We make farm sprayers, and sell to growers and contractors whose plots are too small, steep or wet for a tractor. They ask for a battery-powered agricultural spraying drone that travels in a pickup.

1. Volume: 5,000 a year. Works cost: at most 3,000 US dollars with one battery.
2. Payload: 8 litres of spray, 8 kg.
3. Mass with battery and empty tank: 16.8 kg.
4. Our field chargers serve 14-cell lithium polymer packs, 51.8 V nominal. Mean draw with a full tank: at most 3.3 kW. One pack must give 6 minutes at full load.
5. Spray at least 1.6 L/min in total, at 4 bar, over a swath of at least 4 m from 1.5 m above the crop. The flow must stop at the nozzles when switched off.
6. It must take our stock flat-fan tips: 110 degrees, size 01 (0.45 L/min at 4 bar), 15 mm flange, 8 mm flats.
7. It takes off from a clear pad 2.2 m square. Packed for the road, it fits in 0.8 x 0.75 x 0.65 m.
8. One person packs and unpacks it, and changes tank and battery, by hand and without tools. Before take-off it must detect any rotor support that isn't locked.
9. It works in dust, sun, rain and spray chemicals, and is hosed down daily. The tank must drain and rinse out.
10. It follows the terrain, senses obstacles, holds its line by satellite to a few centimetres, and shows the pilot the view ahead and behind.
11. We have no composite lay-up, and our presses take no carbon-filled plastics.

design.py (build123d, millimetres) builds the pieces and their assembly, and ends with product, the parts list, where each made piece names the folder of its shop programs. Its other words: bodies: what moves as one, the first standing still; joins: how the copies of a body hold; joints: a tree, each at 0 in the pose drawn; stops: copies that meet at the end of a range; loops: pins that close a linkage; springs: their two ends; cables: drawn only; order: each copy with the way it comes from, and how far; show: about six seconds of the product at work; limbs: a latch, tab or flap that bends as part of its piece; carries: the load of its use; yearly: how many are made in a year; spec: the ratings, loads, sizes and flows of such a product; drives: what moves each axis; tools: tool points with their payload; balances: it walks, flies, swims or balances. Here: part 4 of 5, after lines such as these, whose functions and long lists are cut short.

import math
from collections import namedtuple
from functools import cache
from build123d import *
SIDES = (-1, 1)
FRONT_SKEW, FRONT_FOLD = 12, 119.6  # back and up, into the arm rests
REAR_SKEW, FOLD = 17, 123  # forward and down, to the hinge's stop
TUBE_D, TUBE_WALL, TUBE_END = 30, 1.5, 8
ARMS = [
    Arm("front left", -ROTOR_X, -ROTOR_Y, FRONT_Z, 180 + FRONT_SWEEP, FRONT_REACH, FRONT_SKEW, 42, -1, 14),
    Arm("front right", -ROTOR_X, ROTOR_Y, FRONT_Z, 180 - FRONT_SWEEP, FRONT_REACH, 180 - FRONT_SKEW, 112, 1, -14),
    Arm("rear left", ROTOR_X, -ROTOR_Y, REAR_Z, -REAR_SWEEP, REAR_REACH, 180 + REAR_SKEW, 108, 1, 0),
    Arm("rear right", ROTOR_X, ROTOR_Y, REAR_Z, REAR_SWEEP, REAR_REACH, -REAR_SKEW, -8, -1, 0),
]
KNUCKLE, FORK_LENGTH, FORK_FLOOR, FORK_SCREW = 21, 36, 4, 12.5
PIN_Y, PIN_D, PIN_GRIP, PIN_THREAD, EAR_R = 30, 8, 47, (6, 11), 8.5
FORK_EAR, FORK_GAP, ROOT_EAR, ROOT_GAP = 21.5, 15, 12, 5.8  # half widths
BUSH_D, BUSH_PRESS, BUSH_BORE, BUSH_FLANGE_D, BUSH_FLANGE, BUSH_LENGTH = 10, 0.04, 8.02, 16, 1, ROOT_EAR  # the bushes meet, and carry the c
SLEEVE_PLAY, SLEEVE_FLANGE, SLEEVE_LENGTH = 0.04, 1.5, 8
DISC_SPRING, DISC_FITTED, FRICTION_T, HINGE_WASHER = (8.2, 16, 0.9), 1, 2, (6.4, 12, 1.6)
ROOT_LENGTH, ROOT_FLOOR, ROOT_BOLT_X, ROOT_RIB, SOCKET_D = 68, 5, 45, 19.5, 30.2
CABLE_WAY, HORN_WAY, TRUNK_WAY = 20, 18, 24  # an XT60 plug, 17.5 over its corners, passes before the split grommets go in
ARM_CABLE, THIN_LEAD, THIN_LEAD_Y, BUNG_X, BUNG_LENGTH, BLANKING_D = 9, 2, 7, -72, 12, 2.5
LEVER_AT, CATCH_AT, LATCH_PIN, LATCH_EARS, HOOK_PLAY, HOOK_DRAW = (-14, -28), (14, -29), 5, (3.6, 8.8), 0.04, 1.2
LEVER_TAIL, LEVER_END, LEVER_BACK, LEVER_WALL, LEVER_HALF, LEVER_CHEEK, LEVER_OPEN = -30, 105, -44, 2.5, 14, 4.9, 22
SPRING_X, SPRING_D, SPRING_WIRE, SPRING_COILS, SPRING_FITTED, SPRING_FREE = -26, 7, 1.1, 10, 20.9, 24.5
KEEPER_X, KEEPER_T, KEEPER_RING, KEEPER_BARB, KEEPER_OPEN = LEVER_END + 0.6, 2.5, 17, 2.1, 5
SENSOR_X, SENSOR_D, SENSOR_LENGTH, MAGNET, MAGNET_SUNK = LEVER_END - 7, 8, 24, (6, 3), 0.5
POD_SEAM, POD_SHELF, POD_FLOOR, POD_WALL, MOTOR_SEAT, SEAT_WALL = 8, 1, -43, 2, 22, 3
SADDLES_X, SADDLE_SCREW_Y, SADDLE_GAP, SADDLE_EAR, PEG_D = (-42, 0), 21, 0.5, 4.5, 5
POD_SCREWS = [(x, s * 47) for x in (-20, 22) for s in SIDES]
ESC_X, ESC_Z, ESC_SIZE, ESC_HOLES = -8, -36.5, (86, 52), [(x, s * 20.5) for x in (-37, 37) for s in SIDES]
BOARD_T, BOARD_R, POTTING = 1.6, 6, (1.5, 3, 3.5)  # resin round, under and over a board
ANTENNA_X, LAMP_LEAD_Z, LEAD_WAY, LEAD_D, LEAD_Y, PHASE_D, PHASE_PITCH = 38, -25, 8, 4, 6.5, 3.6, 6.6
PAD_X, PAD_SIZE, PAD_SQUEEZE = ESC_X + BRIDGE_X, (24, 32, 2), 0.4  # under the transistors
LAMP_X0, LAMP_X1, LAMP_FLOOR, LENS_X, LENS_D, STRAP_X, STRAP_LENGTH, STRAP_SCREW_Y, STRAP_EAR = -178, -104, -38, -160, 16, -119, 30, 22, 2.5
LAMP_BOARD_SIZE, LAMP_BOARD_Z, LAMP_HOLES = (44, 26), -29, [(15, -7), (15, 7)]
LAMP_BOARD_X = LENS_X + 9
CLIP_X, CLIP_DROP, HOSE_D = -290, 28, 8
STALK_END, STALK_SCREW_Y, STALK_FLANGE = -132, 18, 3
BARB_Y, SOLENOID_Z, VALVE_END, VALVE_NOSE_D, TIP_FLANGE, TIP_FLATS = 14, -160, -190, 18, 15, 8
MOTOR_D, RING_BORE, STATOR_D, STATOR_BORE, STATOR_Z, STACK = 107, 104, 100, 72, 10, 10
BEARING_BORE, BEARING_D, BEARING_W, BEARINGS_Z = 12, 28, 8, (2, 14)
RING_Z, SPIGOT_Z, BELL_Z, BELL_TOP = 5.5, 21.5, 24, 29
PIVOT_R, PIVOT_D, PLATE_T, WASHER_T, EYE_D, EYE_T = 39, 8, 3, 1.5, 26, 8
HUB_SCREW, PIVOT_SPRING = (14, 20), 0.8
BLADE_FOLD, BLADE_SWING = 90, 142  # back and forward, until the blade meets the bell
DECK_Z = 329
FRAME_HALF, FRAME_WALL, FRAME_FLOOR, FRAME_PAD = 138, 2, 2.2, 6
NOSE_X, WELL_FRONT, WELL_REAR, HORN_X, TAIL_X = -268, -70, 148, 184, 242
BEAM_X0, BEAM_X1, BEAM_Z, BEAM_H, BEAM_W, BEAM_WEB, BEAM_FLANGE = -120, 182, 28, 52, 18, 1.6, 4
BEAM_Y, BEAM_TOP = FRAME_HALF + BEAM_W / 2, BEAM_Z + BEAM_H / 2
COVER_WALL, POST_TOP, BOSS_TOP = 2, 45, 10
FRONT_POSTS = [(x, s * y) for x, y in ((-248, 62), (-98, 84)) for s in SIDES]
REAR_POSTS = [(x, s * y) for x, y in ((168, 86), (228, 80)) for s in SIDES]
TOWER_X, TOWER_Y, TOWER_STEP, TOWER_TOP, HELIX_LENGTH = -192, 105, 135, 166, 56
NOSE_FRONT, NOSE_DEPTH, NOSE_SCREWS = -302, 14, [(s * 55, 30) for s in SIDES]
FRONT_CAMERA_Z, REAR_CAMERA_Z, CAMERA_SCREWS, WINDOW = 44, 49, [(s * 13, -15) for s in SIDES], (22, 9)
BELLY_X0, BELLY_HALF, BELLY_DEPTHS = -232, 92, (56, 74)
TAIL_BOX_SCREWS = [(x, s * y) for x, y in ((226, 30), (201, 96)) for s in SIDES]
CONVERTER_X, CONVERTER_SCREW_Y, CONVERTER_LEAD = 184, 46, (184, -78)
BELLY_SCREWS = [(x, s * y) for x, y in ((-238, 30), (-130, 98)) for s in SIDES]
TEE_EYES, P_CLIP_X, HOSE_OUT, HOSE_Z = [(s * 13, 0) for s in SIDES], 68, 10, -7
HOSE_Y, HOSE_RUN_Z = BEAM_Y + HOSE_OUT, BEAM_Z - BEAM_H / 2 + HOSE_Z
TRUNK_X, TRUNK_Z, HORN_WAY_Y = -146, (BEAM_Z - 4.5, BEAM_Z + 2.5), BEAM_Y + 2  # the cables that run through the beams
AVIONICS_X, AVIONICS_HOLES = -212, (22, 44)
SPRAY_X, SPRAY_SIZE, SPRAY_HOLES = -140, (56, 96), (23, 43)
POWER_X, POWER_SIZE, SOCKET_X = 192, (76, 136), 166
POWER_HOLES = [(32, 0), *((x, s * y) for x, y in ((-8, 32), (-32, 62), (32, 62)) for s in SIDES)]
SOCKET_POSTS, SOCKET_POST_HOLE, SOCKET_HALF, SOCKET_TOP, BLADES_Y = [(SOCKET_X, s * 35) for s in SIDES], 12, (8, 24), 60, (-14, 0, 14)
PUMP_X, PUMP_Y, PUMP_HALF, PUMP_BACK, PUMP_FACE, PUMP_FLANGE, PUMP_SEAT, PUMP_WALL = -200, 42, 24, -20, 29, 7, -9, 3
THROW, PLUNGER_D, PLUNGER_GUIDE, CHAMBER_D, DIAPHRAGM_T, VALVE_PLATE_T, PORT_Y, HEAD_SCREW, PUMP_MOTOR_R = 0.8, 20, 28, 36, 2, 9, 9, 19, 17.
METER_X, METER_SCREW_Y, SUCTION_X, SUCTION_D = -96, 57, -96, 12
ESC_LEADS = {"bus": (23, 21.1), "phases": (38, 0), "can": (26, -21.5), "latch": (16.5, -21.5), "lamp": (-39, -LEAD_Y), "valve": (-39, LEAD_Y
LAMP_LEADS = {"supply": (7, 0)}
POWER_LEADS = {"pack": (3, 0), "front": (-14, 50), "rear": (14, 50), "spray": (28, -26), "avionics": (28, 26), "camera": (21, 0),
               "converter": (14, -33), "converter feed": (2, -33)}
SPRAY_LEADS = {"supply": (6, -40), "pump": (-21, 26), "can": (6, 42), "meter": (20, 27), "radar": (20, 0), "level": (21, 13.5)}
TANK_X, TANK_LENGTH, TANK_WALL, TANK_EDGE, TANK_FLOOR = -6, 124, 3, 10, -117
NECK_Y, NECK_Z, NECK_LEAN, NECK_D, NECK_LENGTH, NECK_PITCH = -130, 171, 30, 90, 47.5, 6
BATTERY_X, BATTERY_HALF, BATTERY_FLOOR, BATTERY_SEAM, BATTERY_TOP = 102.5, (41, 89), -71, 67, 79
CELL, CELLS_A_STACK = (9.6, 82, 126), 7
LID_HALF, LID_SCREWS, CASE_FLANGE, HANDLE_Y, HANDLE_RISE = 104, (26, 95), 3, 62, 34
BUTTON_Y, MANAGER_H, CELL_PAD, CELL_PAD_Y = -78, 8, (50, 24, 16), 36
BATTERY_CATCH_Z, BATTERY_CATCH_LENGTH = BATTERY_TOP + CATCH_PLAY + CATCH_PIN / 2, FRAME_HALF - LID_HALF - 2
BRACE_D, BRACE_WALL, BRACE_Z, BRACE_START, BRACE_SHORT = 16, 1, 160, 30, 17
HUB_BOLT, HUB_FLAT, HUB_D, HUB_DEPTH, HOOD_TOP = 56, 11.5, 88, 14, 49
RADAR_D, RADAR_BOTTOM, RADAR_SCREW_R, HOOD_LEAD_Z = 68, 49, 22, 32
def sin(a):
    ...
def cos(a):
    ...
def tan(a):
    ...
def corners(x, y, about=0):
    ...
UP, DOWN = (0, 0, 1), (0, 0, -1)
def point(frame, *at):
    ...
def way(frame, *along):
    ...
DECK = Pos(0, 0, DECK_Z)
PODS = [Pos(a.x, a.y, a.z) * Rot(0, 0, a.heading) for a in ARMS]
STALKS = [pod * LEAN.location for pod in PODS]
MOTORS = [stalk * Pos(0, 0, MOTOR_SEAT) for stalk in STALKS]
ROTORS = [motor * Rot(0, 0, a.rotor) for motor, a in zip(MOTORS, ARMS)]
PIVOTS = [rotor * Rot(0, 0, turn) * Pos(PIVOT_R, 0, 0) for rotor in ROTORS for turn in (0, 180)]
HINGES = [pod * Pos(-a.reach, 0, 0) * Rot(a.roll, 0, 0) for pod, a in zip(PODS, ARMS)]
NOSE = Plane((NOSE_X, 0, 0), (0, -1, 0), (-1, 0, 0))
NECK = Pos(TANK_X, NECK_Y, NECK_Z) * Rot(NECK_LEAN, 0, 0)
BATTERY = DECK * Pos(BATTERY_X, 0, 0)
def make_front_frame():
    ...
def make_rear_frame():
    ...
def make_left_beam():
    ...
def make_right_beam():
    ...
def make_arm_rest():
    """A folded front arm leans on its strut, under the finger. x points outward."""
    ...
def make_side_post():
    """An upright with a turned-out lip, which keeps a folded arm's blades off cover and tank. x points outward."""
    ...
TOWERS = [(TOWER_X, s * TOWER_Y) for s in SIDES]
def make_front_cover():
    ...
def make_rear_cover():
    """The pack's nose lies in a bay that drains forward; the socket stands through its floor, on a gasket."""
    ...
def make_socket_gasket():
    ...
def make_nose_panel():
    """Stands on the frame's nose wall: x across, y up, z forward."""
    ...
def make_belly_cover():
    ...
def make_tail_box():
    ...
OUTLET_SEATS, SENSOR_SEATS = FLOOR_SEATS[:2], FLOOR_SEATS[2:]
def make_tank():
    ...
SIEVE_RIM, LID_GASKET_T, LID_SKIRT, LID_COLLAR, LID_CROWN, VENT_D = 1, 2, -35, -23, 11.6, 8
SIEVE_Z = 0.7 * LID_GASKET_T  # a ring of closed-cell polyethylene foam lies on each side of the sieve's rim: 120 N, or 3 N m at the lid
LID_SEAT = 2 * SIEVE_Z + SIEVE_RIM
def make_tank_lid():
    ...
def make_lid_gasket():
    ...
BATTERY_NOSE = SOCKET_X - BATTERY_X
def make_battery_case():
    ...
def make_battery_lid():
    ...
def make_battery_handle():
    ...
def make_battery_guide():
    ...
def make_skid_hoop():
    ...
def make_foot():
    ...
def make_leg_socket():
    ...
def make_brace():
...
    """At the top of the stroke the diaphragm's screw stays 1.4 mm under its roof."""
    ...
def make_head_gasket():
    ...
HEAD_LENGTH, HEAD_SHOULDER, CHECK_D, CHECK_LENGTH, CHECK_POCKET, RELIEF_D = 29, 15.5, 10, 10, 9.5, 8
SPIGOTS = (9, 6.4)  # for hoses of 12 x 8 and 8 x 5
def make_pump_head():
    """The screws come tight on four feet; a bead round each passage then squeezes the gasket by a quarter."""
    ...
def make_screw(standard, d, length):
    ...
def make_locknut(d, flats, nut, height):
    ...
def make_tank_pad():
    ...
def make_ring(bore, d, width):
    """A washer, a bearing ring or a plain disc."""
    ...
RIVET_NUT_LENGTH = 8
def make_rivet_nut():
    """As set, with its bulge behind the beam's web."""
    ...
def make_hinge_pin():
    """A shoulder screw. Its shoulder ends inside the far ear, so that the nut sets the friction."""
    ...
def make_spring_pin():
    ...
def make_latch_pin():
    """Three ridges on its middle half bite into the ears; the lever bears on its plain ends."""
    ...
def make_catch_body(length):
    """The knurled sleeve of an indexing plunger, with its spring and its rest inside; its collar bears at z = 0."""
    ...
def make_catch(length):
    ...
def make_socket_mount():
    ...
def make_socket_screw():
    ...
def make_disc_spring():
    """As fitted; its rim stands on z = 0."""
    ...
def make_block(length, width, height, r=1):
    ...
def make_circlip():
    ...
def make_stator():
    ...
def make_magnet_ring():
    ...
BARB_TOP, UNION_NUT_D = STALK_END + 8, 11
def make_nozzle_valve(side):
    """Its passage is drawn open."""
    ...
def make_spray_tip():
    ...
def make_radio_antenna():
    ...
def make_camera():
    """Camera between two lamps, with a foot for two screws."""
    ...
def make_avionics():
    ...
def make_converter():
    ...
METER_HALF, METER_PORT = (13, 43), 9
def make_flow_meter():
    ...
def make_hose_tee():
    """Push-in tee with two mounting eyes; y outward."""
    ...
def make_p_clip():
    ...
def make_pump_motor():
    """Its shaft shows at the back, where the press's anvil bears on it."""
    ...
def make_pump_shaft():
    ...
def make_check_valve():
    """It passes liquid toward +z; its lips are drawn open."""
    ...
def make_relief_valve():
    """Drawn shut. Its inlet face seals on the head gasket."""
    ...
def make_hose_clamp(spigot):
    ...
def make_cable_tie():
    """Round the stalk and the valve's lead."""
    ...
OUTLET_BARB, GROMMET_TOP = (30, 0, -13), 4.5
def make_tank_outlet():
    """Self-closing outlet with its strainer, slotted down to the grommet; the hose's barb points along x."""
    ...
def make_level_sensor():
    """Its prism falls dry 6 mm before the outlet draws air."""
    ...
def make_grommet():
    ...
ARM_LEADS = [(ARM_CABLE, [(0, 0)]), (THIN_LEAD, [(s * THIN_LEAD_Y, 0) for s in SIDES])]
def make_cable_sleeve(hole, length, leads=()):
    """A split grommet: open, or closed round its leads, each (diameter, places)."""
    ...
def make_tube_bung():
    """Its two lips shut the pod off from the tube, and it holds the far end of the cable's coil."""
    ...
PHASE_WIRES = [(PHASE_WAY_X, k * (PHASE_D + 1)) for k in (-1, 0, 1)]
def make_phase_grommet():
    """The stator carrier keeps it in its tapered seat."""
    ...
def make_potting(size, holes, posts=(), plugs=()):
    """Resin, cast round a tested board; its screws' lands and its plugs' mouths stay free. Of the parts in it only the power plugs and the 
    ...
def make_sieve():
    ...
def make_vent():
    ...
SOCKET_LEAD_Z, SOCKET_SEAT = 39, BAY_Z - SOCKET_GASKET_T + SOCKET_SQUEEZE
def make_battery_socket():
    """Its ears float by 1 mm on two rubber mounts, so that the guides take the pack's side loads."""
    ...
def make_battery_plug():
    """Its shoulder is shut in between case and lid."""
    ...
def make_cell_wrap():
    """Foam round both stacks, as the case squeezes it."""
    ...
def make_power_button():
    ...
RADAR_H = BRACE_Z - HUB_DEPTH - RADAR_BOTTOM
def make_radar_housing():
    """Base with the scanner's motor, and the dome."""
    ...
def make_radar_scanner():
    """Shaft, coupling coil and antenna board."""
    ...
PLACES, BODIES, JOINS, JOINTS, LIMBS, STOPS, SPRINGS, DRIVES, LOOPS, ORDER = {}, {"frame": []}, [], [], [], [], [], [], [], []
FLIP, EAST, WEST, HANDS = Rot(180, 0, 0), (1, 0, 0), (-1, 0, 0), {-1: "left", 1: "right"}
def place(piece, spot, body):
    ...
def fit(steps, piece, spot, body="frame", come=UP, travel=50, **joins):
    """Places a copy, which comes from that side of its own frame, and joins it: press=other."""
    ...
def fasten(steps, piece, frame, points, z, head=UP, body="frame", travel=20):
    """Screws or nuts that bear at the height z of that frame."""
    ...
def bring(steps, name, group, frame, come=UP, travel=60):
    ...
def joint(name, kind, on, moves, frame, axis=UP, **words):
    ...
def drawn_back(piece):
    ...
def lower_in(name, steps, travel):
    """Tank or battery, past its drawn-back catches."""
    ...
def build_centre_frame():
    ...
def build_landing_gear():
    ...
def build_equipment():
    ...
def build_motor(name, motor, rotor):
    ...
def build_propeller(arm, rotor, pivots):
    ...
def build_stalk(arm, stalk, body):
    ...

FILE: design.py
def build_controller(arm, pod, stalk, body):
    """Stalk and antenna go on while the case is open, so that their leads can be plugged in."""
    steps = []
    case = fit(steps, "Controller case", pod, body)
    for y, z in CASE_LEADS:
        fit(steps, "Lead grommet", pod * Pos(CASE_BACK, y, z) * Rot(0, -90, 0), body, travel=15, press=case)
    bring(steps, arm.name + " stalk", build_stalk(arm, stalk, body), stalk, DOWN)
    fasten(steps, "Button screw M3x8", stalk, STALK_SCREWS, POD_FLOOR - STALK_FLANGE, DOWN, body)
    tie = place("Cable tie", stalk * Pos(0, 0, TIE_Z), body)
    steps.append({"put": [tie], "in_place": "tied"})
    JOINS.append([tie, f"Stalk-{len(PLACES['Stalk'])}", "tie"])
    if arm.x < 0:
        fit(steps, "Radio antenna", stalk * Pos(ANTENNA_X, 0, POD_FLOOR), body, DOWN, 15)
    else:
        fasten(steps, "Sealing screw M5x6", stalk, [(ANTENNA_X, 0)], POD_FLOOR, DOWN, body)  # it shuts the antenna's hole
    fit(steps, "Thermal pad", stalk * Pos(PAD_X, 0, PEDESTAL - PAD_SQUEEZE / 2), body, travel=60, glue=case)
    fit(steps, "Controller board", stalk * Pos(ESC_X, 0, ESC_Z), body, travel=60)
    fasten(steps, "Button screw M3x6", stalk, ESC_SCREWS, ESC_Z + BOARD_T, body=body, travel=60)
    return steps


def build_lamp(arm, pod, body, tube):
    steps = []
    housing = fit(steps, "Lamp housing", pod, body, glue=tube)
    fit(steps, "Red lens" if arm.x < 0 else "Green lens", pod * Pos(LENS_X, 0, LAMP_FLOOR + COVER_WALL), body, travel=60, glue=housing)
    fit(steps, "Lamp board", pod * Pos(LAMP_BOARD_X, 0, LAMP_BOARD_Z + BOARD_T) * FLIP, body, DOWN)
    fasten(steps, "Tapping screw 2.9x9.5", pod, LAMP_SCREWS, LAMP_BOARD_Z + BOARD_T, body=body, travel=45)
    fit(steps, "Lead grommet", pod * Pos(LAMP_X1 + LAMP_LEAD_Z * tan(2), 0, LAMP_LEAD_Z) * Rot(0, 90, 0), body, travel=15, press=housing)
    return steps


def stowed(arm):
    """The joints that move before an arm folds: keeper aside, latch open, blades laid back along the tube."""
    return {arm.name + " keeper": KEEPER_OPEN, arm.name + " latch": LEVER_OPEN, arm.name + " rotor": 90 - arm.rotor + arm.stow,
            arm.name + " pivot 1": BLADE_FOLD, arm.name + " pivot 2": -BLADE_FOLD}


def fork_clip(k):
    return HINGES[k] * FORK_CLIP_SEATS[cos(ARMS[k].roll) < 0]


def build_arm(k, arm):
    pod, stalk, motor, rotor, hinge = PODS[k], STALKS[k], MOTORS[k], ROTORS[k], HINGES[k]
    body, lever_body, steps, tube_steps, fork_steps, lever_steps = arm.name + " arm", arm.name + " lever", [], [], [], []
    pivot, sensing = hinge * Pos(0, PIN_Y), hinge * LEVER_SIDE.location
    folded = FRONT_FOLD if arm.x < 0 else FOLD
    first = {**stowed(ARMS[k + 2]), ARMS[k + 2].name + " fold": FOLD} if arm.x < 0 else {}
    joint(arm.name + " fold", "hinge", "frame", body, pivot, range=[0, folded], after={**first, **stowed(arm)})
    fold = JOINTS[-1]

    root = fit(tube_steps, "Arm root", hinge, body)
    bushes = [fit(tube_steps, "Hinge bush", eye * Pos(0, 0, ROOT_EAR), body, press=root) for eye in (pivot * FLIP, pivot)]
    catch = fit(tube_steps, "Latch pin", hinge * Pos(*CATCH_AT), body, press=root)
    tube = fit(tube_steps, "Front tube" if arm.x < 0 else "Rear tube", pod, body, EAST, 80, glue=root)
    for face in (hinge, hinge * FLIP):  # these screws end flush with the tube's bore
        fasten(tube_steps, "Button screw M4x6", face, [(ROOT_BOLT_X, 0)], ROOT_RIB + 0.04, body=body)
    keeper = fit(tube_steps, "Latch keeper", hinge, body, EAST, arm.reach, glue=tube)
    fit(tube_steps, "Latch sensor", sensing * Pos(0, 0, TUBE_D / 2 - TUBE_WALL), body, glue=keeper)  # it reads the lever's magnet only with the arm spread and the lever home
    fit(tube_steps, "Hose clip", pod * Plane.YZ.offset(CLIP_X).location, body, travel=320, glue=tube)
    bung_seat, bung_steps = pod * Plane.YZ.offset(BUNG_X).location, []
    bung = fit(bung_steps, "Tube bung", bung_seat, body, press=tube)
    if arm.x > 0:
        fit(bung_steps, "Blanking plug", bung_seat * Pos(THIN_LEAD_Y, 0), body, press=bung)  # in place of the antenna's lead
    bring(tube_steps, arm.name + " bung", bung_steps, bung_seat, travel=90)
    fit(tube_steps, "Pod gasket", pod, body, EAST, 80, press=tube)

    mount = fit(steps, "Motor mount", pod, body)
    fit(steps, "Phase grommet", motor, body, press=mount)
    bring(steps, arm.name + " motor", build_motor(arm.name, motor, rotor), motor)
    fasten(steps, "Cap screw M4x10", motor, MOTOR_SCREWS, -SEAT_WALL, DOWN, body, 40)
    bring(steps, arm.name + " tube", tube_steps, pod, DOWN)
    for x in SADDLES_X:
        fit(steps, "Tube clamp", pod * Pos(x, 0, 0) * FLIP, body)
    fasten(steps, "Cap screw M4x14", pod, SADDLE_SCREWS, -SADDLE_GAP - SADDLE_EAR, DOWN, body)
    bring(steps, arm.name + " lamp", build_lamp(arm, pod, body, tube), pod, DOWN)
    fit(steps, "Lamp strap", pod * Pos(STRAP_X, 0, 0), body, travel=25, glue=tube)
    fasten(steps, "Tapping screw 2.9x9.5", pod, STRAP_SCREWS, STRAP_EAR, body=body)
    bring(steps, arm.name + " controller", build_controller(arm, pod, stalk, body), pod, DOWN)
    fasten(steps, "Button screw M3x8", pod, POD_SCREWS, POD_SHELF, DOWN, body)

    thrust = ROOT_EAR + BUSH_FLANGE + SLEEVE_FLANGE
    pair = DISC_FITTED + DISC_SPRING[2]
    stack = pivot * Pos(0, 0, thrust + SLEEVE_LENGTH + pair)
    fork = fit(fork_steps, "Hinge fork", hinge)
    sleeve = place("Thrust sleeve", pivot * Pos(0, 0, thrust) * FLIP, "frame")
    fork_steps.append({"put": [sleeve], "path": [way(hinge, 0, 0, -SLEEVE_LENGTH - 1), way(hinge, 0, 25, 0)]})
    bring(ORDER, arm.name + " fork", fork_steps, hinge, EAST)
    fasten(ORDER, "Cap screw M4x10", hinge * Plane.YZ.location, corners(FORK_SCREW, FORK_SCREW), FORK_FLOOR - FORK_LENGTH, travel=50)
    fit(ORDER, "Fork grommet", hinge * Plane.YZ.offset(FORK_FLOOR - FORK_LENGTH).location, press=fork)
    if arm.x > 0:
        fit(ORDER, "P-clip", fork_clip(k), come=DOWN)
        fasten(ORDER, "Button screw M3x6", fork_clip(k), [(0, 0)], -1.5, DOWN)
    bring(ORDER, body, steps, hinge, EAST)
    washer = fit(ORDER, "Friction washer", pivot * Pos(0, 0, -FORK_GAP), come=(0, 1, 0), travel=25)
    for spot, come in ((FLIP * Pos(0, 0, DISC_SPRING[2]), DOWN), (FLIP, DOWN), (Pos(), UP), (Pos(0, 0, DISC_SPRING[2]), UP)):
        fit(ORDER, "Disc spring", stack * spot, come=come, travel=15)
    fit(ORDER, "Hinge pin", stack * Pos(0, 0, pair), travel=65)
    fasten(ORDER, "Washer M6", pivot, [(0, 0)], -FORK_EAR, DOWN)
    fasten(ORDER, "Locknut M6", pivot, [(0, 0)], -FORK_EAR - HINGE_WASHER[2], DOWN)

    seat = hinge * Pos(SPRING_X, LEVER_BACK + LEVER_WALL) * Rot(-90, 0, 0)
    spring = fit(ORDER, "Latch spring", seat, come=DOWN)
    lever = fit(lever_steps, "Latch lever", hinge, lever_body)
    fit(lever_steps, "Latch magnet", sensing * Pos(0, 0, MAGNET_SUNK - LEVER_BACK - LEVER_WALL) * FLIP, lever_body, glue=lever)
    bring(ORDER, lever_body, lever_steps, hinge, (0, -1, 0))
    fit(ORDER, "Latch pin", hinge * Pos(*LEVER_AT), press=fork)
    joint(arm.name + " latch", "hinge", "frame", lever_body, hinge * Pos(*LEVER_AT), DOWN, range=[0, LEVER_OPEN], after={arm.name + " keeper": KEEPER_OPEN})
    LIMBS.append({"name": arm.name + " keeper", "of": keeper, "box": [(KEEPER_X - KEEPER_BARB - 1, KEEPER_TIP - 1, -7), (KEEPER_X + KEEPER_T + 1, KEEPER_ROOT - 0.5, 7)],
                  "at": point(hinge, KEEPER_X + KEEPER_T / 2, KEEPER_ROOT - 0.5, 0), "axis": way(hinge, *UP), "range": [0, KEEPER_OPEN]})
    SPRINGS.append({"copy": spring, "from": ["frame", point(seat, 0, 0, SPRING_FITTED)], "to": [lever_body, seat.position]})
    fold["holds_by"] = [lever, catch] if arm.x < 0 else [washer, bushes[0]]  # each arm has both: the latch when spread, friction when folded
    STOPS.extend({"joint": f"{arm.name} {name}", "at": at, "between": ends} for name, at, ends in (
        ("fold", 0, [root, fork]), ("fold", folded, [tube, f"Arm rest-{k + 1}"] if arm.x < 0 else [root, fork]),
        ("latch", 0, [lever, catch]), ("latch", LEVER_OPEN, [lever, fork])))

    bring(ORDER, arm.name + " propeller", build_propeller(arm, rotor, PIVOTS[2 * k:2 * k + 2]), rotor)
    fasten(ORDER, "Button screw M4x10", rotor, HUB_SCREWS, BELL_TOP + PLATE_T, body=arm.name + " hub")


def build_covers():
    fit(ORDER, "Belly cover", DECK, come=DOWN, travel=60)
    fit(ORDER, "Tail box", DECK, come=DOWN)
    fasten(ORDER, "Button screw M3x8", DECK, BELLY_SCREWS + TAIL_BOX_SCREWS, -COVER_WALL, DOWN, travel=90)
    fit(ORDER, "Nose panel", DECK * NOSE.location)
    fasten(ORDER, "Button screw M3x8", DECK * NOSE.location, NOSE_SCREWS, COVER_WALL, travel=50)
    steps = []
    cover = fit(steps, "Front cover", DECK)
    for tower in TOWERS:
        fit(steps, "Satellite antenna", DECK * Pos(*tower, TOWER_TOP - COVER_WALL) * FLIP, travel=110, glue=cover)
    bring(ORDER, "front cover", steps, DECK)
    fit(ORDER, "Rear cover", DECK, travel=80)
    fasten(ORDER, "Button screw M3x8", DECK, FRONT_POSTS + REAR_POSTS, POST_TOP + COVER_WALL, travel=90)


def build_tank():
    neck, steps, lid_steps = DECK * NECK, [], []
    tank = fit(steps, "Tank", neck, "tank")
    for piece, seats in (("Tank outlet", OUTLET_SEATS), ("Level sensor", SENSOR_SEATS)):
        for seat in seats:
            grommet = fit(steps, "Outlet grommet", DECK * seat, "tank", DOWN, press=tank)
            fit(steps, piece, DECK * seat, "tank", DOWN, press=grommet)
    seal = fit(steps, "Lid gasket", neck * Pos(0, 0, SIEVE_Z - LID_GASKET_T), "tank", rests=tank)
    sieve = fit(steps, "Filling sieve", neck * Pos(0, 0, SIEVE_Z), "tank", travel=60, rests=seal)
    lid = fit(lid_steps, "Tank lid", neck, "lid")
    gasket = fit(lid_steps, "Lid gasket", neck * Pos(0, 0, LID_SEAT - LID_GASKET_T), "lid", DOWN, press=lid)
    fit(lid_steps, "Lid vent", neck * Pos(0, 0, LID_CROWN), "lid", press=lid)
    bring(steps, "lid", lid_steps, neck)
    steps[-1].update(lead=NECK_PITCH, at=neck.position)
    lower_in("tank", steps, 280)
    joint("tank lift", "slide", "frame", "tank", DECK * Pos(TANK_X, 0, 0), range=[0, 280], comes_out=True, after=drawn_back("Tank catch"), holds_by="hand")  # lifted by its handle; in flight the catches keep it in
    joint("tank lid", "screw", "tank", "lid", neck, pitch=NECK_PITCH, range=[0, 900], comes_out=True, holds_by=[gasket, sieve])


def build_battery():
    steps, lid_steps, cell_top = [], [], BATTERY_FLOOR + COVER_WALL + CELL[2]
    case = fit(steps, "Battery case", BATTERY, "battery")
    fit(steps, "Cell wrap", BATTERY, "battery", travel=150, glue=case)
    for s in SIDES:
        for k in range(CELLS_A_STACK):
            spot = Pos((k - CELLS_A_STACK // 2) * CELL[0], s * (CELL[1] / 2 + 0.5), BATTERY_FLOOR + COVER_WALL)
            cell = fit(steps, "Cell", BATTERY * spot, "battery", travel=150, glue=cell if k else case)  # taped face to face
    fit(steps, "Battery manager", BATTERY * Pos(0, 0, cell_top), "battery", glue=cell)
    fit(steps, "Battery plug", BATTERY * Pos(BATTERY_NOSE, 0, 0), "battery", glue=case)  # bedded in sealant
    lid = fit(lid_steps, "Battery lid", BATTERY, "battery", glue=case)
    fit(lid_steps, "Battery handle", BATTERY * Pos(0, 0, BATTERY_TOP), "battery")
    fasten(lid_steps, "Cap screw M4x8", BATTERY, [(0, s * HANDLE_Y) for s in SIDES], BATTERY_TOP - COVER_WALL, DOWN, "battery")
    fit(lid_steps, "Power button", BATTERY * Pos(0, BUTTON_Y, BATTERY_TOP), "battery", glue=lid)  # sealed in; its nut is not drawn
    for s in SIDES:
        middle = (cell_top + MANAGER_H + BATTERY_TOP - COVER_WALL) / 2
        fit(lid_steps, "Cell pad", BATTERY * Pos(0, s * CELL_PAD_Y, middle - CELL_PAD[2] / 2), "battery", DOWN, glue=lid)
    bring(steps, "battery lid", lid_steps, BATTERY)
    fasten(steps, "Tapping screw 2.9x9.5", BATTERY, corners(*LID_SCREWS), BATTERY_SEAM + COVER_WALL, body="battery", travel=25)
    lower_in("battery", steps, 200)
    joint("battery lift", "slide", "frame", "battery", BATTERY, range=[0, 200], comes_out=True, after=drawn_back("Battery catch"), holds_by="hand")  # lifted by hand; in flight the catches keep it in
    STOPS.append({"joint": "battery lift", "at": 0, "between": [case, "Battery guide-1"]})


build_centre_frame()
build_landing_gear()
build_equipment()
for index, each in enumerate(ARMS):
    build_arm(index, each)
build_covers()
build_tank()
build_battery()

# ======== Cables and hoses

CABLES = []
WIRE, HOSE = "black rubber", "#d9ded9 plastic"
COIL_X, COIL_R, COIL_PITCH, COIL_TURNS = 42, 8.6, 82, 4
HOSE_BOW = [(20, 20, 42), (55, 38, 50), (105, 24, 32)]  # under a rear fold: 17 mm of slack for the 9 mm that folding takes


def lay(d, finish, *stretches):
    """A cable along stretches of (body, frame, points)."""
    spots = [(body, point(frame, *p)) for body, frame, points in stretches for p in points]
    runs = [(b[1] - a[1]).normalized() for a, b in zip(spots, spots[1:])]
    ways = [runs[0], *((a + b).normalized() for a, b in zip(runs, runs[1:])), runs[-1]]
    CABLES.append({"d": d, "finish": finish, "through": [[body, p, w] for (body, p), w in zip(spots, ways)]})


def lead(leads, name, about, z, side=1):
    x, y = leads[name]
    return (about + x, side * y, z)


def coil(start):
    """The cable is a retractile cord in the arm tube: it gives the 53 mm by which the fold opens, and draws them back in."""
    return [(COIL_X + COIL_PITCH * k / 4, COIL_R * cos(start + 90 * k), COIL_R * sin(start + 90 * k)) for k in range(4 * COIL_TURNS + 1)]


def wire_arm(k, arm):
    pod, stalk, hinge, body, s = PODS[k], STALKS[k], HINGES[k], arm.name + " arm", math.copysign(1, arm.y)
    top, esc_top, trunk_y = BOSS_TOP + BOARD_T, ESC_Z + BOARD_T, s * HORN_WAY_Y
    plug = lambda name: lead(ESC_LEADS, name, ESC_X, esc_top)
    bung = lambda y: (body, pod, [(BUNG_X - 4, y, 0), (BUNG_X + BUNG_LENGTH + 4, y, 0), (TUBE_END - 6, y, 0)])
    if arm.x < 0:
        x, y, _ = lead(POWER_LEADS, "front", POWER_X, top, s)
        start = [(x, y, top), (x + 4, y + s * 10, 33), (196, s * 92, 42), (206, s * 121, 39), (198, s * 142, TRUNK_Z[1] + 2), (HORN_X - 4, trunk_y, TRUNK_Z[1]),
                 (140, trunk_y, TRUNK_Z[1]), (-90, trunk_y, TRUNK_Z[1]), (BEAM_X0 - 2, trunk_y, TRUNK_Z[1]), (TRUNK_X, s * (FRAME_HALF - 1), TRUNK_Z[1]),
                 (-152, s * 108, 34), (-160, s * 82, 38), (-184, s * 80, 39)]
        hose = [("frame", DECK, [(METER_X - 12, s * HOSE_Y, HOSE_RUN_Z), (METER_X - 40, s * HOSE_Y, HOSE_RUN_Z), (-190, s * HOSE_Y, -2)]), (body, pod, [(90 - arm.reach, 0, -27)])]
    else:
        x, y, _ = lead(POWER_LEADS, "rear", POWER_X, top, s)
        start = [(x, y, top), (x - 4, y + s * 10, 27), (186, s * 92, 27), (187, s * 116, 27)]
        hose = [("frame", DECK, [(METER_X + 12, s * HOSE_Y, HOSE_RUN_Z), (P_CLIP_X, s * HOSE_Y, HOSE_RUN_Z), (120, s * HOSE_Y, HOSE_RUN_Z), (182, s * 150, -9)]),
                ("frame", fork_clip(k), sorted([(u, HOSE_OUT, HOSE_Z) for u in (-7, 7)], reverse=cos(arm.roll) < 0)),
                (body, hinge, [(u, v, -math.copysign(drop, cos(arm.roll))) for u, v, drop in HOSE_BOW])]
    lay(ARM_CABLE, WIRE, ("frame", DECK, start), ("frame", hinge, [(-FORK_LENGTH - 12, 0, 0), (-22, 0, 0)]), (body, hinge, [(10, 0, 0), *coil(180)]),
        bung(0), (body, stalk, [(22, 4, -3), (27, 15, -13), plug("bus")]))
    lay(THIN_LEAD, WIRE, (body, hinge, [(SENSOR_X, TUBE_WALL - TUBE_D / 2, 0), (SENSOR_X + 4, -4, 0), (SENSOR_X + 20, 0, 0)]), (body, pod, [(BUNG_X - 40, 0, 0)]),
        bung(-THIN_LEAD_Y), (body, stalk, [(15, -10, -3), (15, -19, -16), plug("latch")]))
    x, y, _ = plug("phases")
    for row, wire in zip((-1, 0, 1), PHASE_WIRES):
        lay(PHASE_D, WIRE, (body, stalk, [(x, y + row * PHASE_PITCH, esc_top), (x + 2, y + row * PHASE_PITCH, -14), (*wire, 10), (*wire, MOTOR_SEAT - SEAT_WALL), (*wire, MOTOR_SEAT + STATOR_Z - 2.5)]))
    lay(LEAD_D, WIRE, (body, stalk, [plug("lamp")]),
        (body, pod, [(-49, -LEAD_Y, LAMP_LEAD_Z - 1), (-57, *CASE_LEADS[0]), (-64, *CASE_LEADS[0]), (LAMP_X1 + 6, 0, LAMP_LEAD_Z), (LAMP_X1 - 8, 0, LAMP_LEAD_Z), (-132, 0, LAMP_LEAD_Z + 3),
                     lead(LAMP_LEADS, "supply", LAMP_BOARD_X, LAMP_BOARD_Z + BOARD_T)]))
    lay(LEAD_D, WIRE, (body, stalk, [plug("valve")]), (body, pod, [(-49, LEAD_Y, LAMP_LEAD_Z - 1), (-57, *CASE_LEADS[1]), (-68, LEAD_Y, -37), (-58, 5, -50)]),
        (body, stalk, [(-30, 2, POD_FLOOR - 7), (TIE_LEAD_X - 2, 0, POD_FLOOR - 24), (TIE_LEAD_X - 0.3, 0, TIE_Z + 14), (TIE_LEAD_X, 0, TIE_Z - 2), (-24, 0, TIE_Z - 14), (-37, 0, TIE_Z - 26),
                       (-37, 0, SOLENOID_Z + 10.5)]))
    if arm.x < 0:
        lay(THIN_LEAD, WIRE, ("frame", DECK, [(AVIONICS_X + 10, s * 38, 30), (-192, s * 70, 42)]), ("frame", hinge, [(-FORK_LENGTH - 14, THIN_LEAD_Y, 0), (-22, THIN_LEAD_Y, 0)]),
            (body, hinge, [(10, THIN_LEAD_Y, 0), *coil(0)]), bung(THIN_LEAD_Y), (body, stalk, [(24, 14, 5), (ANTENNA_X + 2, 12, -12), (ANTENNA_X, 0, POD_FLOOR + 7)]))
    side = arm.spin
    lay(HOSE_D, HOSE, *hose,
        (body, pod, [(CLIP_X - 25, 0, -CLIP_DROP), (CLIP_X, 0, -CLIP_DROP), (CLIP_X + 25, 0, -CLIP_DROP - 1), (-205, side * 18, -30),
                     (-130, side * 35, -8), (-62, side * 54, -3), (-18, side * 62, -16)]),
        (body, stalk, [(2, side * 48, -52), (0, side * (BARB_Y + 4), BARB_TOP + 26), (0, side * BARB_Y, BARB_TOP)]))


def wire_fuselage():
    top, barb_x = BOSS_TOP + BOARD_T, PUMP_X + PUMP_FACE + HEAD_Z + HEAD_LENGTH
    inside = lambda d, *points: lay(d, WIRE, ("frame", DECK, points))
    for s, seat, sensor in zip(SIDES, OUTLET_SEATS, SENSOR_SEATS[::-1]):
        inlet, outlet, trunk_y, z = s * (PUMP_Y + PORT_Y), s * (PUMP_Y - PORT_Y), s * HORN_WAY_Y, TRUNK_Z[0]
        under = [(-25, 48, TANK_FLOOR - 13)] * (s > 0)
        lay(SUCTION_D, WIRE, ("tank", DECK * seat, [OUTLET_BARB, (OUTLET_BARB[0] + 24, -s * 12, OUTLET_BARB[2])]),
            ("frame", DECK, [*under, (-80, inlet, TANK_FLOOR - 5), (SUCTION_X + 1, inlet, -88), (SUCTION_X, inlet, -60), (barb_x + 26, inlet, -35), (barb_x, inlet, -PUMP_HALF)]))
        lay(HOSE_D, HOSE, ("frame", DECK, [(barb_x, outlet, -PUMP_HALF), (METER_X - METER_HALF[0] - METER_PORT, outlet, -PUMP_HALF)]))
        lay(HOSE_D, HOSE, ("frame", DECK, [(METER_X, s * (METER_HALF[1] + METER_PORT), -PUMP_HALF), (METER_X, s * BELLY_HALF, -15), (METER_X, s * 124, HOSE_RUN_Z), (METER_X, s * (BEAM_Y - 8), HOSE_RUN_Z)]))
        inside(4, lead(SPRAY_LEADS, "pump", SPRAY_X, top, s), (-160, s * 36, 28), (-156, s * 62, 22), (-153, s * 76, 0), (-157, s * 76, -24), (-172, s * 76, -40), (-188, s * 71, -43),
               (PUMP_X + 7, s * (PUMP_Y + 20), -43))
        lay(3, WIRE, ("frame", DECK, [lead(SPRAY_LEADS, "level", SPRAY_X, top, s), (-124, s * 20, 32), (-130, s * 52, 30), (-131, s * 74, 4), (-131, s * 72, -36), (-122, s * 40, -54),
                                      (SUCTION_X - 6, s * 9, -58), (SUCTION_X, s * 6, -76), (-84, s * 14, TANK_FLOOR - 6), (-56, s * 34, TANK_FLOOR - 20)]),
            ("tank", DECK * sensor, [(44, s * 6, -22), (14, 0, OUTLET_BARB[2])]))
        x, y, _ = lead(POWER_LEADS, "spray" if s < 0 else "avionics", POWER_X, 0)
        end = [lead(SPRAY_LEADS, "supply", SPRAY_X, top)] if s < 0 else [(-162, 32, 38), (AVIONICS_X + 30, 28, 32)]
        inside(5, (x, y, top), (x, y + s * 10, 32), (216, s * 66, 30), (208, s * 92, 20), (205, s * 120, 18), (197, s * 142, z - 3), (HORN_X - 4, trunk_y, z), (140, trunk_y, z), (-90, trunk_y, z),
               (BEAM_X0 - 2, trunk_y, z), (TRUNK_X, s * (FRAME_HALF - 1), z), (-146, s * 100, 26), (-142, s * 58, 30), *end)
        inside(3, (TOWER_X, s * TOWER_Y, TOWER_TOP - COVER_WALL - HELIX_LENGTH), (TOWER_X, s * (TOWER_Y - 6), 82), (-200, s * 62, 52), (AVIONICS_X, s * 38, 32))
    x, y, _ = lead(SPRAY_LEADS, "can", SPRAY_X, 0)
    inside(3, (x, y, top), (x - 8, y - 6, 32), (AVIONICS_X + 30, 16, 32))
    x, y, _ = lead(SPRAY_LEADS, "meter", SPRAY_X, 0)
    inside(3, (x, y, top), (x + 3, y, 30), (METER_X - 3, y, 28), (METER_X, y, 0))
    exit_z = BRACE_Z + HOOD_LEAD_Z - DECK_Z
    inside(5, lead(SPRAY_LEADS, "radar", SPRAY_X, top), (-119, -8, 36), (-120, -48, 38), (-121, -74, 8), (-121, -72, -36), (-114, -38, -48), (SUCTION_X - 4, -6, -54), (SUCTION_X, 0, -76),
           (-88, 0, -122), (-52, 0, exit_z), (-24, 0, exit_z - 2), (-3, 0, exit_z - 22), (0, 0, BRACE_Z - HUB_DEPTH - DECK_Z))
    inside(3, (NOSE_X, 0, FRONT_CAMERA_Z), (NOSE_X + 12, 0, FRONT_CAMERA_Z - 1), (AVIONICS_X - 30, 0, 30))
    inside(3, (AVIONICS_X + 20, 0, 46), (AVIONICS_X + 36, 0, 47), (AVIONICS_X + 42, 0, 38), (AVIONICS_X + 30, 0, 31))
    x, y, _ = lead(POWER_LEADS, "camera", POWER_X, 0)
    inside(3, (TAIL_X, 0, REAR_CAMERA_Z), (TAIL_X - 10, 0, REAR_CAMERA_Z - 1), (x + 3, y, 34), (x, y, top))
    x, y = CONVERTER_LEAD
    for s, name in zip(SIDES, ("converter feed", "converter")):
        plug, run = lead(POWER_LEADS, name, POWER_X, top), x + s * 2.5
        inside(4, plug, (plug[0] - 3, -40, 34), (run + 6, -64, 34), (run, y, 12), (run, y, -4), (run, y + 16, -20), (run, 7 - CONVERTER_SCREW_Y, -18))
    manager, x = BATTERY_FLOOR + COVER_WALL + CELL[2] + MANAGER_H, POWER_X + POWER_LEADS["pack"][0]
    for y, d, finish in zip(BLADES_Y, (7, 2, 7), (WIRE, WIRE, "red rubber")):
        lay(d, finish, ("battery", BATTERY, [(0, y, manager), (20, y, BATTERY_SEAM + 4), (38, y, BATTERY_SEAM + 5), (BATTERY_NOSE - SOCKET_HALF[0] - 2.5, y, BATTERY_SEAM + 5)]))
        lay(d, finish, ("frame", DECK, [(SOCKET_X + SOCKET_HALF[0], y, SOCKET_LEAD_Z), (x - 6, y, SOCKET_LEAD_Z - 8), (x, y, top)]))
    lay(2, WIRE, ("battery", BATTERY, [(0, BUTTON_Y, BATTERY_TOP - 9), (0, BUTTON_Y, manager)]))


for index, each in enumerate(ARMS):
    wire_arm(index, each)
wire_fuselage()


def copies(piece, shape):
    return [spot * shape for spot in PLACES[piece]]


def thread(male, d, pitch, at, z0, z1):
    return {"male": male, "d": d, "pitch": pitch, "from": [*at, z0], "to": [*at, z1]}


VALVE_THREADS = [thread(False, 4, 0.7, (0, 0), STALK_END, STALK_END - 10)]
OUTRUNNER = "frameless outrunner motor 100 x 10 with varnished windings, 84 rpm/V, 52 V 2500 W"
PUMP_MOTOR = "brushless motor 42 x 20 with its speed controller, 8 mm through shaft in two 698-2RS bearings, 52 V 40 W"
PLUNGER = "sprung indexing plunger with rest position, pin 6, stroke 11, 8 to 18 N, sleeve 10 x "
RADAR = "scanning radar 24 GHz with its motor, IP67, 12 V 12 W"


def made(material, finish, *names):
    return {name: {"folder": name.lower().replace(" ", "_"), "material": material, "finish": finish} for name in names}


def unit(name, grams, finish="black plastic", **words):
    return {"bought": name, "grams": grams, "finish": finish, **words}


def screw(size):
    return {"bought": size + " A2" + " with locking patch" * size.startswith(("ISO4762", "ISO7380")), "material": "stainless steel 304", "finish": "blackened steel"}


if __name__ == "__main__":
    assembly = Compound(children=[
        *copies("Front frame", make_front_frame()),  # Front frame
        *copies("Rear frame", make_rear_frame()),  # Rear frame
        *copies("Hinge fork", make_hinge_fork()),  # Hinge fork
        *copies("Arm root", make_arm_root()),  # Arm root
        *copies("Latch lever", make_latch_lever()),  # Latch lever
        *copies("Motor mount", make_motor_mount()),  # Motor mount
        *copies("Tube clamp", make_tube_clamp()),  # Tube clamp
        *copies("Controller case", make_controller_case()),  # Controller case
        *copies("Stator carrier", make_stator_carrier()),  # Stator carrier
        *copies("Bell", make_bell()),  # Bell
        *copies("Leg socket", make_leg_socket()),  # Leg socket
        *copies("Pump housing", make_pump_housing()),  # Pump housing
        *copies("Left beam", make_left_beam()),  # Left beam
        *copies("Right beam", make_right_beam()),  # Right beam
        *copies("Skid hoop", make_skid_hoop()),  # Skid hoop
        *copies("Brace", make_brace()),  # Brace
        *copies("Arm rest", make_arm_rest()),  # Arm rest
        *copies("Side post", make_side_post()),  # Side post
        *copies("Battery handle", make_battery_handle()),  # Battery handle
        *copies("Lower hub plate", make_lower_hub_plate()),  # Lower hub plate
        *copies("Top hub plate", make_top_hub_plate()),  # Top hub plate
        *copies("Bearing spacer", make_bearing_spacer()),  # Bearing spacer
        *copies("Front cover", make_front_cover()),  # Front cover
        *copies("Rear cover", make_rear_cover()),  # Rear cover
        *copies("Nose panel", make_nose_panel()),  # Nose panel
        *copies("Belly cover", make_belly_cover()),  # Belly cover
        *copies("Tail box", make_tail_box()),  # Tail box
        *copies("Lamp housing", make_lamp_housing()),  # Lamp housing
        *copies("Battery case", make_battery_case()),  # Battery case

        *copies("Battery lid", make_battery_lid()),  # Battery lid
        *copies("CCW blade", make_ccw_blade()),  # CCW blade
        *copies("CW blade", make_cw_blade()),  # CW blade
        *copies("Battery guide", make_battery_guide()),  # Battery guide
        *copies("Latch keeper", make_latch_keeper()),  # Latch keeper
        *copies("Tee half", make_tee_half()),  # Tee half
        *copies("Tee mate", make_tee_mate()),  # Tee mate
        *copies("Radar hood", make_radar_hood()),  # Radar hood
        *copies("Radar tray", make_radar_tray()),  # Radar tray
        *copies("Lamp strap", make_lamp_strap()),  # Lamp strap
        *copies("Hose clip", make_hose_clip()),  # Hose clip
        *copies("Stalk", make_stalk()),  # Stalk
        *copies("Blade washer", make_blade_washer()),  # Blade washer
        *copies("Plunger", make_plunger()),  # Plunger
        *copies("Hinge bush", make_hinge_bush()),  # Hinge bush
        *copies("Thrust sleeve", make_thrust_sleeve()),  # Thrust sleeve
        *copies("Tank lid", make_tank_lid()),  # Tank lid
        *copies("Valve plate", make_valve_plate()),  # Valve plate
        *copies("Pump head", make_pump_head()),  # Pump head
        *copies("Nozzle cap", make_nozzle_cap()),  # Nozzle cap
        *copies("Tank", make_tank()),  # Tank
        *copies("Foot", make_foot()),  # Foot
        *copies("Lid gasket", make_lid_gasket()),  # Lid gasket
        *copies("Tip gasket", make_tip_gasket()),  # Tip gasket
        *copies("Diaphragm", make_diaphragm()),  # Diaphragm
        *copies("Head gasket", make_head_gasket()),  # Head gasket
        *copies("Socket gasket", make_socket_gasket()),  # Socket gasket
        *copies("Pod gasket", make_pod_gasket()),  # Pod gasket
        *copies("Phase grommet", make_phase_grommet()),  # Phase grommet
        *copies("Motor shaft", make_motor_shaft()),  # Motor shaft
        *copies("Shaft retainer", make_shaft_retainer()),  # Shaft retainer
        *copies("Pivot pin", make_pivot_pin()),  # Pivot pin
        *copies("Latch spring", make_latch_spring()),  # Latch spring
        *copies("Rotor ring", make_rotor_ring()),  # Rotor ring
        *copies("Eccentric", make_eccentric()),  # Eccentric
        *copies("Controller board", make_controller_board()),  # Controller board
        *copies("Lamp board", make_lamp_board()),  # Lamp board
        *copies("Power board", make_power_board()),  # Power board
        *copies("Spray board", make_spray_board()),  # Spray board
        *copies("Red lens", make_lamp_lens()),  # Red lens
        *copies("Green lens", make_lamp_lens()),  # Green lens
        *copies("Front tube", make_front_tube()),  # Front tube
        *copies("Rear tube", make_rear_tube()),  # Rear tube
        *copies("Stator", make_stator()),  # Stator
        *copies("Magnet ring", make_magnet_ring()),  # Magnet ring
        *copies("Motor bearing outer", make_ring(17.7, BEARING_D, BEARING_W)),  # Motor bearing outer
        *copies("Motor bearing inner", make_ring(BEARING_BORE, 17.1, BEARING_W)),  # Motor bearing inner
        *copies("Pump bearing", make_ring(ECCENTRIC_D, YOKE_D, ECCENTRIC_W)),  # Pump bearing
        *copies("Circlip", make_circlip()),  # Circlip
        *copies("Thermal pad", make_block(*PAD_SIZE)),  # Thermal pad
        *copies("Left nozzle valve", make_nozzle_valve(1)),  # Left nozzle valve
        *copies("Right nozzle valve", make_nozzle_valve(-1)),  # Right nozzle valve
        *copies("Spray tip", make_spray_tip()),  # Spray tip
        *copies("Radio antenna", make_radio_antenna()),  # Radio antenna
        *copies("Satellite antenna", make_ring(0, 26, HELIX_LENGTH)),  # Satellite antenna
        *copies("Latch sensor", make_ring(0, SENSOR_D, SENSOR_LENGTH)),  # Latch sensor
        *copies("Latch magnet", make_ring(0, *MAGNET)),  # Latch magnet
        *copies("Hinge pin", make_hinge_pin()),  # Hinge pin
        *copies("Latch pin", make_latch_pin()),  # Latch pin
        *copies("Rivet nut", make_rivet_nut()),  # Rivet nut
        *copies("Spring pin", make_spring_pin()),  # Spring pin
        *copies("Battery catch sleeve", make_catch_body(BATTERY_CATCH_LENGTH)),  # Battery catch sleeve
        *copies("Battery catch", make_catch(BATTERY_CATCH_LENGTH)),  # Battery catch
        *copies("Tank catch sleeve", make_catch_body(BEAM_W)),  # Tank catch sleeve
        *copies("Tank catch", make_catch(BEAM_W)),  # Tank catch
        *copies("Tank pad", make_tank_pad()),  # Tank pad
        *copies("Radar housing", make_radar_housing()),  # Radar housing
        *copies("Radar scanner", make_radar_scanner()),  # Radar scanner
        *copies("Upward radar", make_block(40, 40, 16, 4)),  # Upward radar
        *copies("Avionics module", make_avionics()),  # Avionics module
        *copies("Camera", make_camera()),  # Camera
        *copies("Converter", make_converter()),  # Converter
        *copies("Flight converter", make_block(*FLIGHT_CONVERTER)),  # Flight converter
        *copies("Level sensor", make_level_sensor()),  # Level sensor
        *copies("Flow meter", make_flow_meter()),  # Flow meter
        *copies("Pump motor", make_pump_motor()),  # Pump motor
        *copies("Pump shaft", make_pump_shaft()),  # Pump shaft
        *copies("Check valve", make_check_valve()),  # Check valve
        *copies("Relief valve", make_relief_valve()),  # Relief valve
        *copies("Hose tee", make_hose_tee()),  # Hose tee
        *copies("P-clip", make_p_clip()),  # P-clip
        *copies("Tank outlet", make_tank_outlet()),  # Tank outlet
        *copies("Outlet grommet", make_grommet()),  # Outlet grommet
        *copies("Fork grommet", make_cable_sleeve(CABLE_WAY, 12, ARM_LEADS)),  # Fork grommet
        *copies("Cable grommet", make_cable_sleeve(HORN_WAY, 5)),  # Cable grommet
        *copies("Lead grommet", make_cable_sleeve(LEAD_WAY, 4, [(LEAD_D, [(0, 0)])])),  # Lead grommet
        *copies("Trunk grommet", make_cable_sleeve(TRUNK_WAY, 4)),  # Trunk grommet
        *copies("Tube bung", make_tube_bung()),  # Tube bung
        *copies("Blanking plug", make_ring(0, BLANKING_D, BUNG_LENGTH)),  # Blanking plug
        *copies("Cable tie", make_cable_tie()),  # Cable tie
        *copies("Power potting", make_potting(POWER_SIZE, POWER_HOLES, POWER_POST_HOLES, POWER_PLUGS)),  # Power potting
        *copies("Spray potting", make_potting(SPRAY_SIZE, corners(*SPRAY_HOLES))),  # Spray potting
        *copies("Filling sieve", make_sieve()),  # Filling sieve
        *copies("Lid vent", make_vent()),  # Lid vent
        *copies("Cell", make_block(*CELL)),  # Cell
        *copies("Cell wrap", make_cell_wrap()),  # Cell wrap
        *copies("Cell pad", make_block(*CELL_PAD)),  # Cell pad
        *copies("Battery manager", make_block(64, 160, MANAGER_H, 4)),  # Battery manager
        *copies("Battery plug", make_battery_plug()),  # Battery plug
        *copies("Battery socket", make_battery_socket()),  # Battery socket
        *copies("Socket mount", make_socket_mount()),  # Socket mount
        *copies("Socket screw", make_socket_screw()),  # Socket screw
        *copies("Power button", make_power_button()),  # Power button
        *copies("Locknut M4", make_locknut(4, 7, 3.2, 5)),  # Locknut M4
        *copies("Locknut M6", make_locknut(6, 10, 5.2, 7)),  # Locknut M6
        *copies("Washer M6", make_ring(*HINGE_WASHER)),  # Washer M6
        *copies("Diaphragm washer", make_ring(*DIAPHRAGM_WASHER)),  # Diaphragm washer
        *copies("Hose clamp", make_hose_clamp(SPIGOTS[1])),  # Hose clamp
        *copies("Suction clamp", make_hose_clamp(SPIGOTS[0])),  # Suction clamp
        *copies("Friction washer", make_ring(8.4, BUSH_FLANGE_D, FRICTION_T)),  # Friction washer
        *copies("Disc spring", make_disc_spring()),  # Disc spring
        *copies("Pivot wave spring", make_ring(8.4, 15, PIVOT_SPRING)),  # Pivot wave spring
        *copies("Button screw M3x6", make_screw("ISO7380", 3, 6)),  # Button screw M3x6
        *copies("Button screw M3x8", make_screw("ISO7380", 3, 8)),  # Button screw M3x8
        *copies("Button screw M4x6", make_screw("ISO7380", 4, 6)),  # Button screw M4x6
        *copies("Button screw M4x10", make_screw("ISO7380", 4, 10)),  # Button screw M4x10
        *copies("Button screw M4x12", make_screw("ISO7380", 4, 12)),  # Button screw M4x12
        *copies("Button screw M4x30", make_screw("ISO7380", 4, 30)),  # Button screw M4x30
        *copies("Button screw M4x35", make_screw("ISO7380", 4, 35)),  # Button screw M4x35
        *copies("Button screw M5x10", make_screw("ISO7380", 5, 10)),  # Button screw M5x10
        *copies("Sealing screw M5x6", make_screw("ISO7380", 5, 6)),  # Sealing screw M5x6
        *copies("Cap screw M3x20", make_screw("ISO4762", 3, 20)),  # Cap screw M3x20
        *copies("Cap screw M4x10", make_screw("ISO4762", 4, 10)),  # Cap screw M4x10
        *copies("Cap screw M4x12", make_screw("ISO4762", 4, 12)),  # Cap screw M4x12
        *copies("Cap screw M4x14", make_screw("ISO4762", 4, 14)),  # Cap screw M4x14
        *copies("Cap screw M4x8", make_screw("ISO4762", 4, 8)),  # Cap screw M4x8
        *copies("Cap screw M5x8", make_screw("ISO4762", 5, 8)),  # Cap screw M5x8
        *copies("Tapping screw 2.9x9.5", make_screw("TAPPING", 2.9, 9.5)),  # Tapping screw 2.9x9.5
    ])

product = {
    "name": "Crop-spraying quadcopter, 8 litres",
    "yearly": 5000,
    "pieces": {
        # Such tanks are usually blown; this one is rotomoulded for an even wall
        **made("aluminium A380", "black paint", "Front frame", "Rear frame", "Hinge fork", "Arm root", "Latch lever", "Motor mount", "Tube clamp", "Controller case", "Stator carrier", "Bell", "Leg socket", "Pump housing"),
        **made("aluminium 6063-T6", "black paint", "Left beam", "Right beam", "Skid hoop", "Brace", "Arm rest", "Side post", "Battery handle"),
        **made("aluminium 6061-T6", "black paint", "Lower hub plate", "Top hub plate"),
        **made("aluminium 6061-T6", "aluminium", "Bearing spacer"),
        **made("ASA", "#5f869e plastic", "Front cover", "Rear cover", "Nose panel"),
        **made("ASA", "black plastic", "Belly cover", "Tail box", "Lamp housing"),
        **made("PC-ABS V0", "#26282c plastic", "Battery case", "Battery lid"),
        **made("PA6-GF30", "black plastic", "CCW blade", "CW blade", "Battery guide", "Latch keeper", "Tee half", "Tee mate", "Radar hood", "Radar tray", "Lamp strap", "Hose clip", "Stalk"),
        **made("acetal (POM)", "black plastic", "Blade washer", "Plunger"),
        **made("phosphor bronze", "bronze", "Hinge bush"),
        **made("stainless steel 303", "stainless steel", "Thrust sleeve"),
        **made("PP", "black plastic", "Tank lid"),
        **made("PP-GF30", "black plastic", "Valve plate", "Pump head"),
        **made("PP", "#e2502a plastic", "Nozzle cap"),
        **made("HDPE", "#dde6e8 plastic", "Tank"),
        **made("rubber EPDM", "#3b4652 rubber", "Foot"),
        **made("rubber EPDM", "black rubber", "Pod gasket", "Phase grommet"),
        **made("rubber FKM", "black rubber", "Tip gasket", "Diaphragm", "Head gasket"),
        **made("foam", "black rubber", "Lid gasket", "Socket gasket"),
        **made("stainless steel 304", "stainless steel", "Motor shaft", "Shaft retainer", "Pivot pin", "Latch spring"),
        **made("mild steel S235", "black paint", "Rotor ring"),
        **made("sintered steel", "steel", "Eccentric"),
        **made("FR4", "green", "Controller board", "Lamp board", "Power board", "Spray board"),
        "Red lens": {"folder": "lamp_lens", "material": "PC", "finish": "#ff4060 plastic"},
        "Green lens": {"folder": "lamp_lens", "material": "PC", "finish": "#30e0a0 plastic"},
        "Front tube": unit("carbon fibre tube 30 x 27 x 503, drilled", 105, "#1b1c1f plastic", material="carbon fibre"),
        "Rear tube": unit("carbon fibre tube 30 x 27 x 473, drilled", 99, "#1b1c1f plastic", material="carbon fibre"),
        "Stator": unit(OUTRUNNER, 235, "copper"),
        "Magnet ring": unit(OUTRUNNER, 45, "steel"),
        "Motor bearing outer": {"bought": "BEARING 6001"},  # 2RS: sealed on both sides
        "Motor bearing inner": {"bought": "BEARING 6001"},
        "Pump bearing": unit("sealed ball bearing 63801-2RS, 12 x 21 x 7", 8.5, "steel", material="bearing steel 100Cr6"),
        "Circlip": unit("circlip DIN 472 28 x 1.2", 2, "steel", material="spring steel", flexible=True),
        "Thermal pad": unit("thermal gap pad 24 x 32 x 2, 6 W/mK", 5, "grey rubber", material="silicone"),
        "Left nozzle valve": unit("solenoid nozzle valve 12 V 3 W, normally shut, bayonet nose, hose gland on the left", 62, threads=VALVE_THREADS),
        "Right nozzle valve": unit("solenoid nozzle valve 12 V 3 W, normally shut, bayonet nose, hose gland on the right", 62, threads=VALVE_THREADS),
        "Spray tip": unit("flat-fan spray tip 110 deg, size 01", 2, "orange plastic"),
        "Radio antenna": unit("dipole antenna 2.4 and 5.8 GHz, M5 stud", 12, threads=[thread(True, 5, 0.8, (0, 0), 0, 7)]),
        "Satellite antenna": unit("RTK helix antenna 26 x 56", 22),
        "Latch sensor": unit("Hall switch 8 x 24, 12 V, potted, on within 3 mm of its magnet", 4),
        "Latch magnet": {"bought": "MAGNET 6x3"},
        "Hinge pin": unit("shoulder screw 8 x 47, M6 x 11", 24, "blackened steel", material="stainless steel 420",
                          threads=[thread(True, PIN_THREAD[0], 1, (0, 0), -PIN_GRIP, -PIN_GRIP - PIN_THREAD[1])]),
        "Spring pin": unit("spring pin ISO 8752 5 x 8", 0.7, "stainless steel", material="stainless spring steel 301"),
        "Latch pin": unit("grooved pin ISO 8743 5 x 28", 4.3, "stainless steel", material="stainless steel 303"),
        "Rivet nut": unit("blind rivet nut M4, small countersunk head", 1.1, "stainless steel", material="stainless steel 304", set=True,
                          threads=[thread(False, 4, 0.7, (0, 0), -2.5, -RIVET_NUT_LENGTH)]),
        "Battery catch sleeve": unit(f"{PLUNGER}{BATTERY_CATCH_LENGTH}", 13, "blackened steel"),
        "Battery catch": unit(f"{PLUNGER}{BATTERY_CATCH_LENGTH}", 13),
        "Tank catch sleeve": unit(f"{PLUNGER}{BEAM_W}", 8, "blackened steel"),
        "Tank catch": unit(f"{PLUNGER}{BEAM_W}", 10),
        "Tank pad": {"bought": "FOOT 10x3"},
        "Radar housing": unit(RADAR, 330, threads=[thread(False, 3, 0.5, p, RADAR_H, RADAR_H - 7) for p in RADAR_SCREWS]),
        "Radar scanner": unit(RADAR, 150, "green plastic"),
        "Upward radar": unit("upward radar module 24 GHz, 12 V 4 W", 60),
        "Avionics module": unit("flight controller with damped inertial unit, barometer, RTK receiver, radio and a separate input for camera and radar, IP67, 12 V 15 W", 260, "dark grey paint"),
        "Camera": unit("720p camera module with LED lamps, 12 V 5 W", 45),
        "Converter": unit("potted step-down converter, 36 to 72 V in, 12 V 6 A out, fused", 140, "aluminium"),
        "Flight converter": unit("potted board-mounted converter 25.4 x 25.4 x 10, 36 to 72 V in, 12 V 1.6 A out", 20),
        "Level sensor": unit("push-in optical empty-tank sensor 12 V, with a sealed plug", 16),
        "Flow meter": unit("two-channel electromagnetic flow meter 12 V 1 W, with hose glands", 130),
        "Pump motor": unit(PUMP_MOTOR, 115, "black paint", threads=[thread(False, 3, 0.5, p, 0, -7) for p in PUMP_MOTOR_SCREWS]),
        "Pump shaft": unit(PUMP_MOTOR, 12, "steel"),
        "Check valve": unit("sleeved duckbill check valve 10 x 10", 0.9, "black rubber", material="rubber FKM"),
        "Relief valve": unit("cartridge relief valve 8 x 9.5, opens at 5 bar, FKM seat", 1.5, material="PP"),
        "Hose tee": unit("push-in tee for 8 mm hose", 9),
        "P-clip": unit("nylon P-clip for 8 mm hose", 1),
        "Tank outlet": unit("self-closing tank outlet with strainer and quick coupling", 26, material="PP"),
        "Outlet grommet": unit("top-hat grommet 14 x 18", 2, "black rubber", material="rubber FKM"),
        "Fork grommet": unit("split multi-hole sealing grommet 20 x 12", 4, "black rubber", material="rubber EPDM"),
        "Cable grommet": unit("split sleeve grommet 18 x 5", 0.7, "black rubber", material="rubber EPDM"),
        "Lead grommet": unit("split sealing grommet 8 x 4", 0.3, "black rubber", material="rubber EPDM"),
        "Trunk grommet": unit("split sleeve grommet 24 x 4", 0.7, "black rubber", material="rubber EPDM"),
        "Tube bung": unit("split multi-hole sealing bung 27 x 12", 7, "black rubber", material="rubber EPDM"),
        "Blanking plug": unit("blanking plug 2.5 x 12 for cable seals", 0.07, material="PA6"),
        "Cable tie": unit("cable tie 2.5 x 100", 0.3, material="PA6", flexible=True),
        "Power potting": unit("silicone potting resin", 70, "grey rubber", material="silicone"),
        "Spray potting": unit("silicone potting resin", 38, "grey rubber", material="silicone"),
        "Filling sieve": unit("filling sieve 89 x 45, stainless mesh", 22, "stainless steel"),
        "Lid vent": unit("push-in vent valve 8", 2, "black rubber", material="rubber FKM"),
        "Cell": unit("lithium polymer pouch cell 3.7 V 9.5 Ah", 220, "aluminium"),
        "Cell wrap": unit("self-adhesive cushioning foam 6 x 110 x 490", 26, "black rubber", material="foam"),
        "Cell pad": unit("self-adhesive foam pad 50 x 24 x 16", 1.5, "black rubber", material="foam"),
        "Battery manager": unit("potted 14S battery protection board (BMS) with thermistor, fuse and 200 A transistor switch", 170),
        "Battery plug": unit("blade connector plug 60 V 200 A", 45),
        "Battery socket": unit("floating blade connector socket 60 V 200 A, sealed, with leads", 65),
        "Socket mount": unit("anti-vibration grommet 5.5 x 11 x 6.4", 0.4, "black rubber", material="rubber EPDM"),
        "Socket screw": unit("shoulder screw 5.5 x 6, M4 x 7, with locking patch", 3.2, "blackened steel", material="stainless steel 304", threads=[thread(True, 4, 0.7, (0, 0), 0, -7)]),
        "Power button": unit("sealed push button 12 mm", 6, "stainless steel"),
        "Locknut M4": screw("ISO10511 M4x0.7"),
        "Locknut M6": screw("ISO10511 M6x1"),
        "Washer M6": screw("ISO7089 M6"),
        "Diaphragm washer": unit("mudguard washer 3.2 x 18 x 1.2 A4", 2.3, "stainless steel", material="stainless steel 316"),
        "Hose clamp": unit("ear hose clamp 10.5", 1, "stainless steel", material="stainless steel 304", set=True),
        "Suction clamp": unit("ear hose clamp 13.3", 1.3, "stainless steel", material="stainless steel 304", set=True),
        "Friction washer": unit("friction washer 8.4 x 16 x 2", 0.4, "brown plastic", material="phenolic laminate"),
        "Disc spring": unit("disc spring DIN 2093 A 16 x 8.2 x 0.9, free height 1.25, 1000 N", 1.1, "blackened steel", material="stainless spring steel 301"),
        "Pivot wave spring": unit("wave spring 8.4 x 15, free height 2, 80 N/mm", 0.3, "stainless steel", material="stainless spring steel 301", flexible=True),
        "Button screw M3x6": screw("ISO7380 M3x6"),
        "Button screw M3x8": screw("ISO7380 M3x8"),
        "Button screw M4x6": screw("ISO7380 M4x6"),
        "Button screw M4x10": screw("ISO7380 M4x10"),
        "Button screw M4x12": screw("ISO7380 M4x12"),
        "Button screw M4x30": screw("ISO7380 M4x30"),
        "Button screw M4x35": screw("ISO7380 M4x35"),
        "Button screw M5x10": screw("ISO7380 M5x10"),
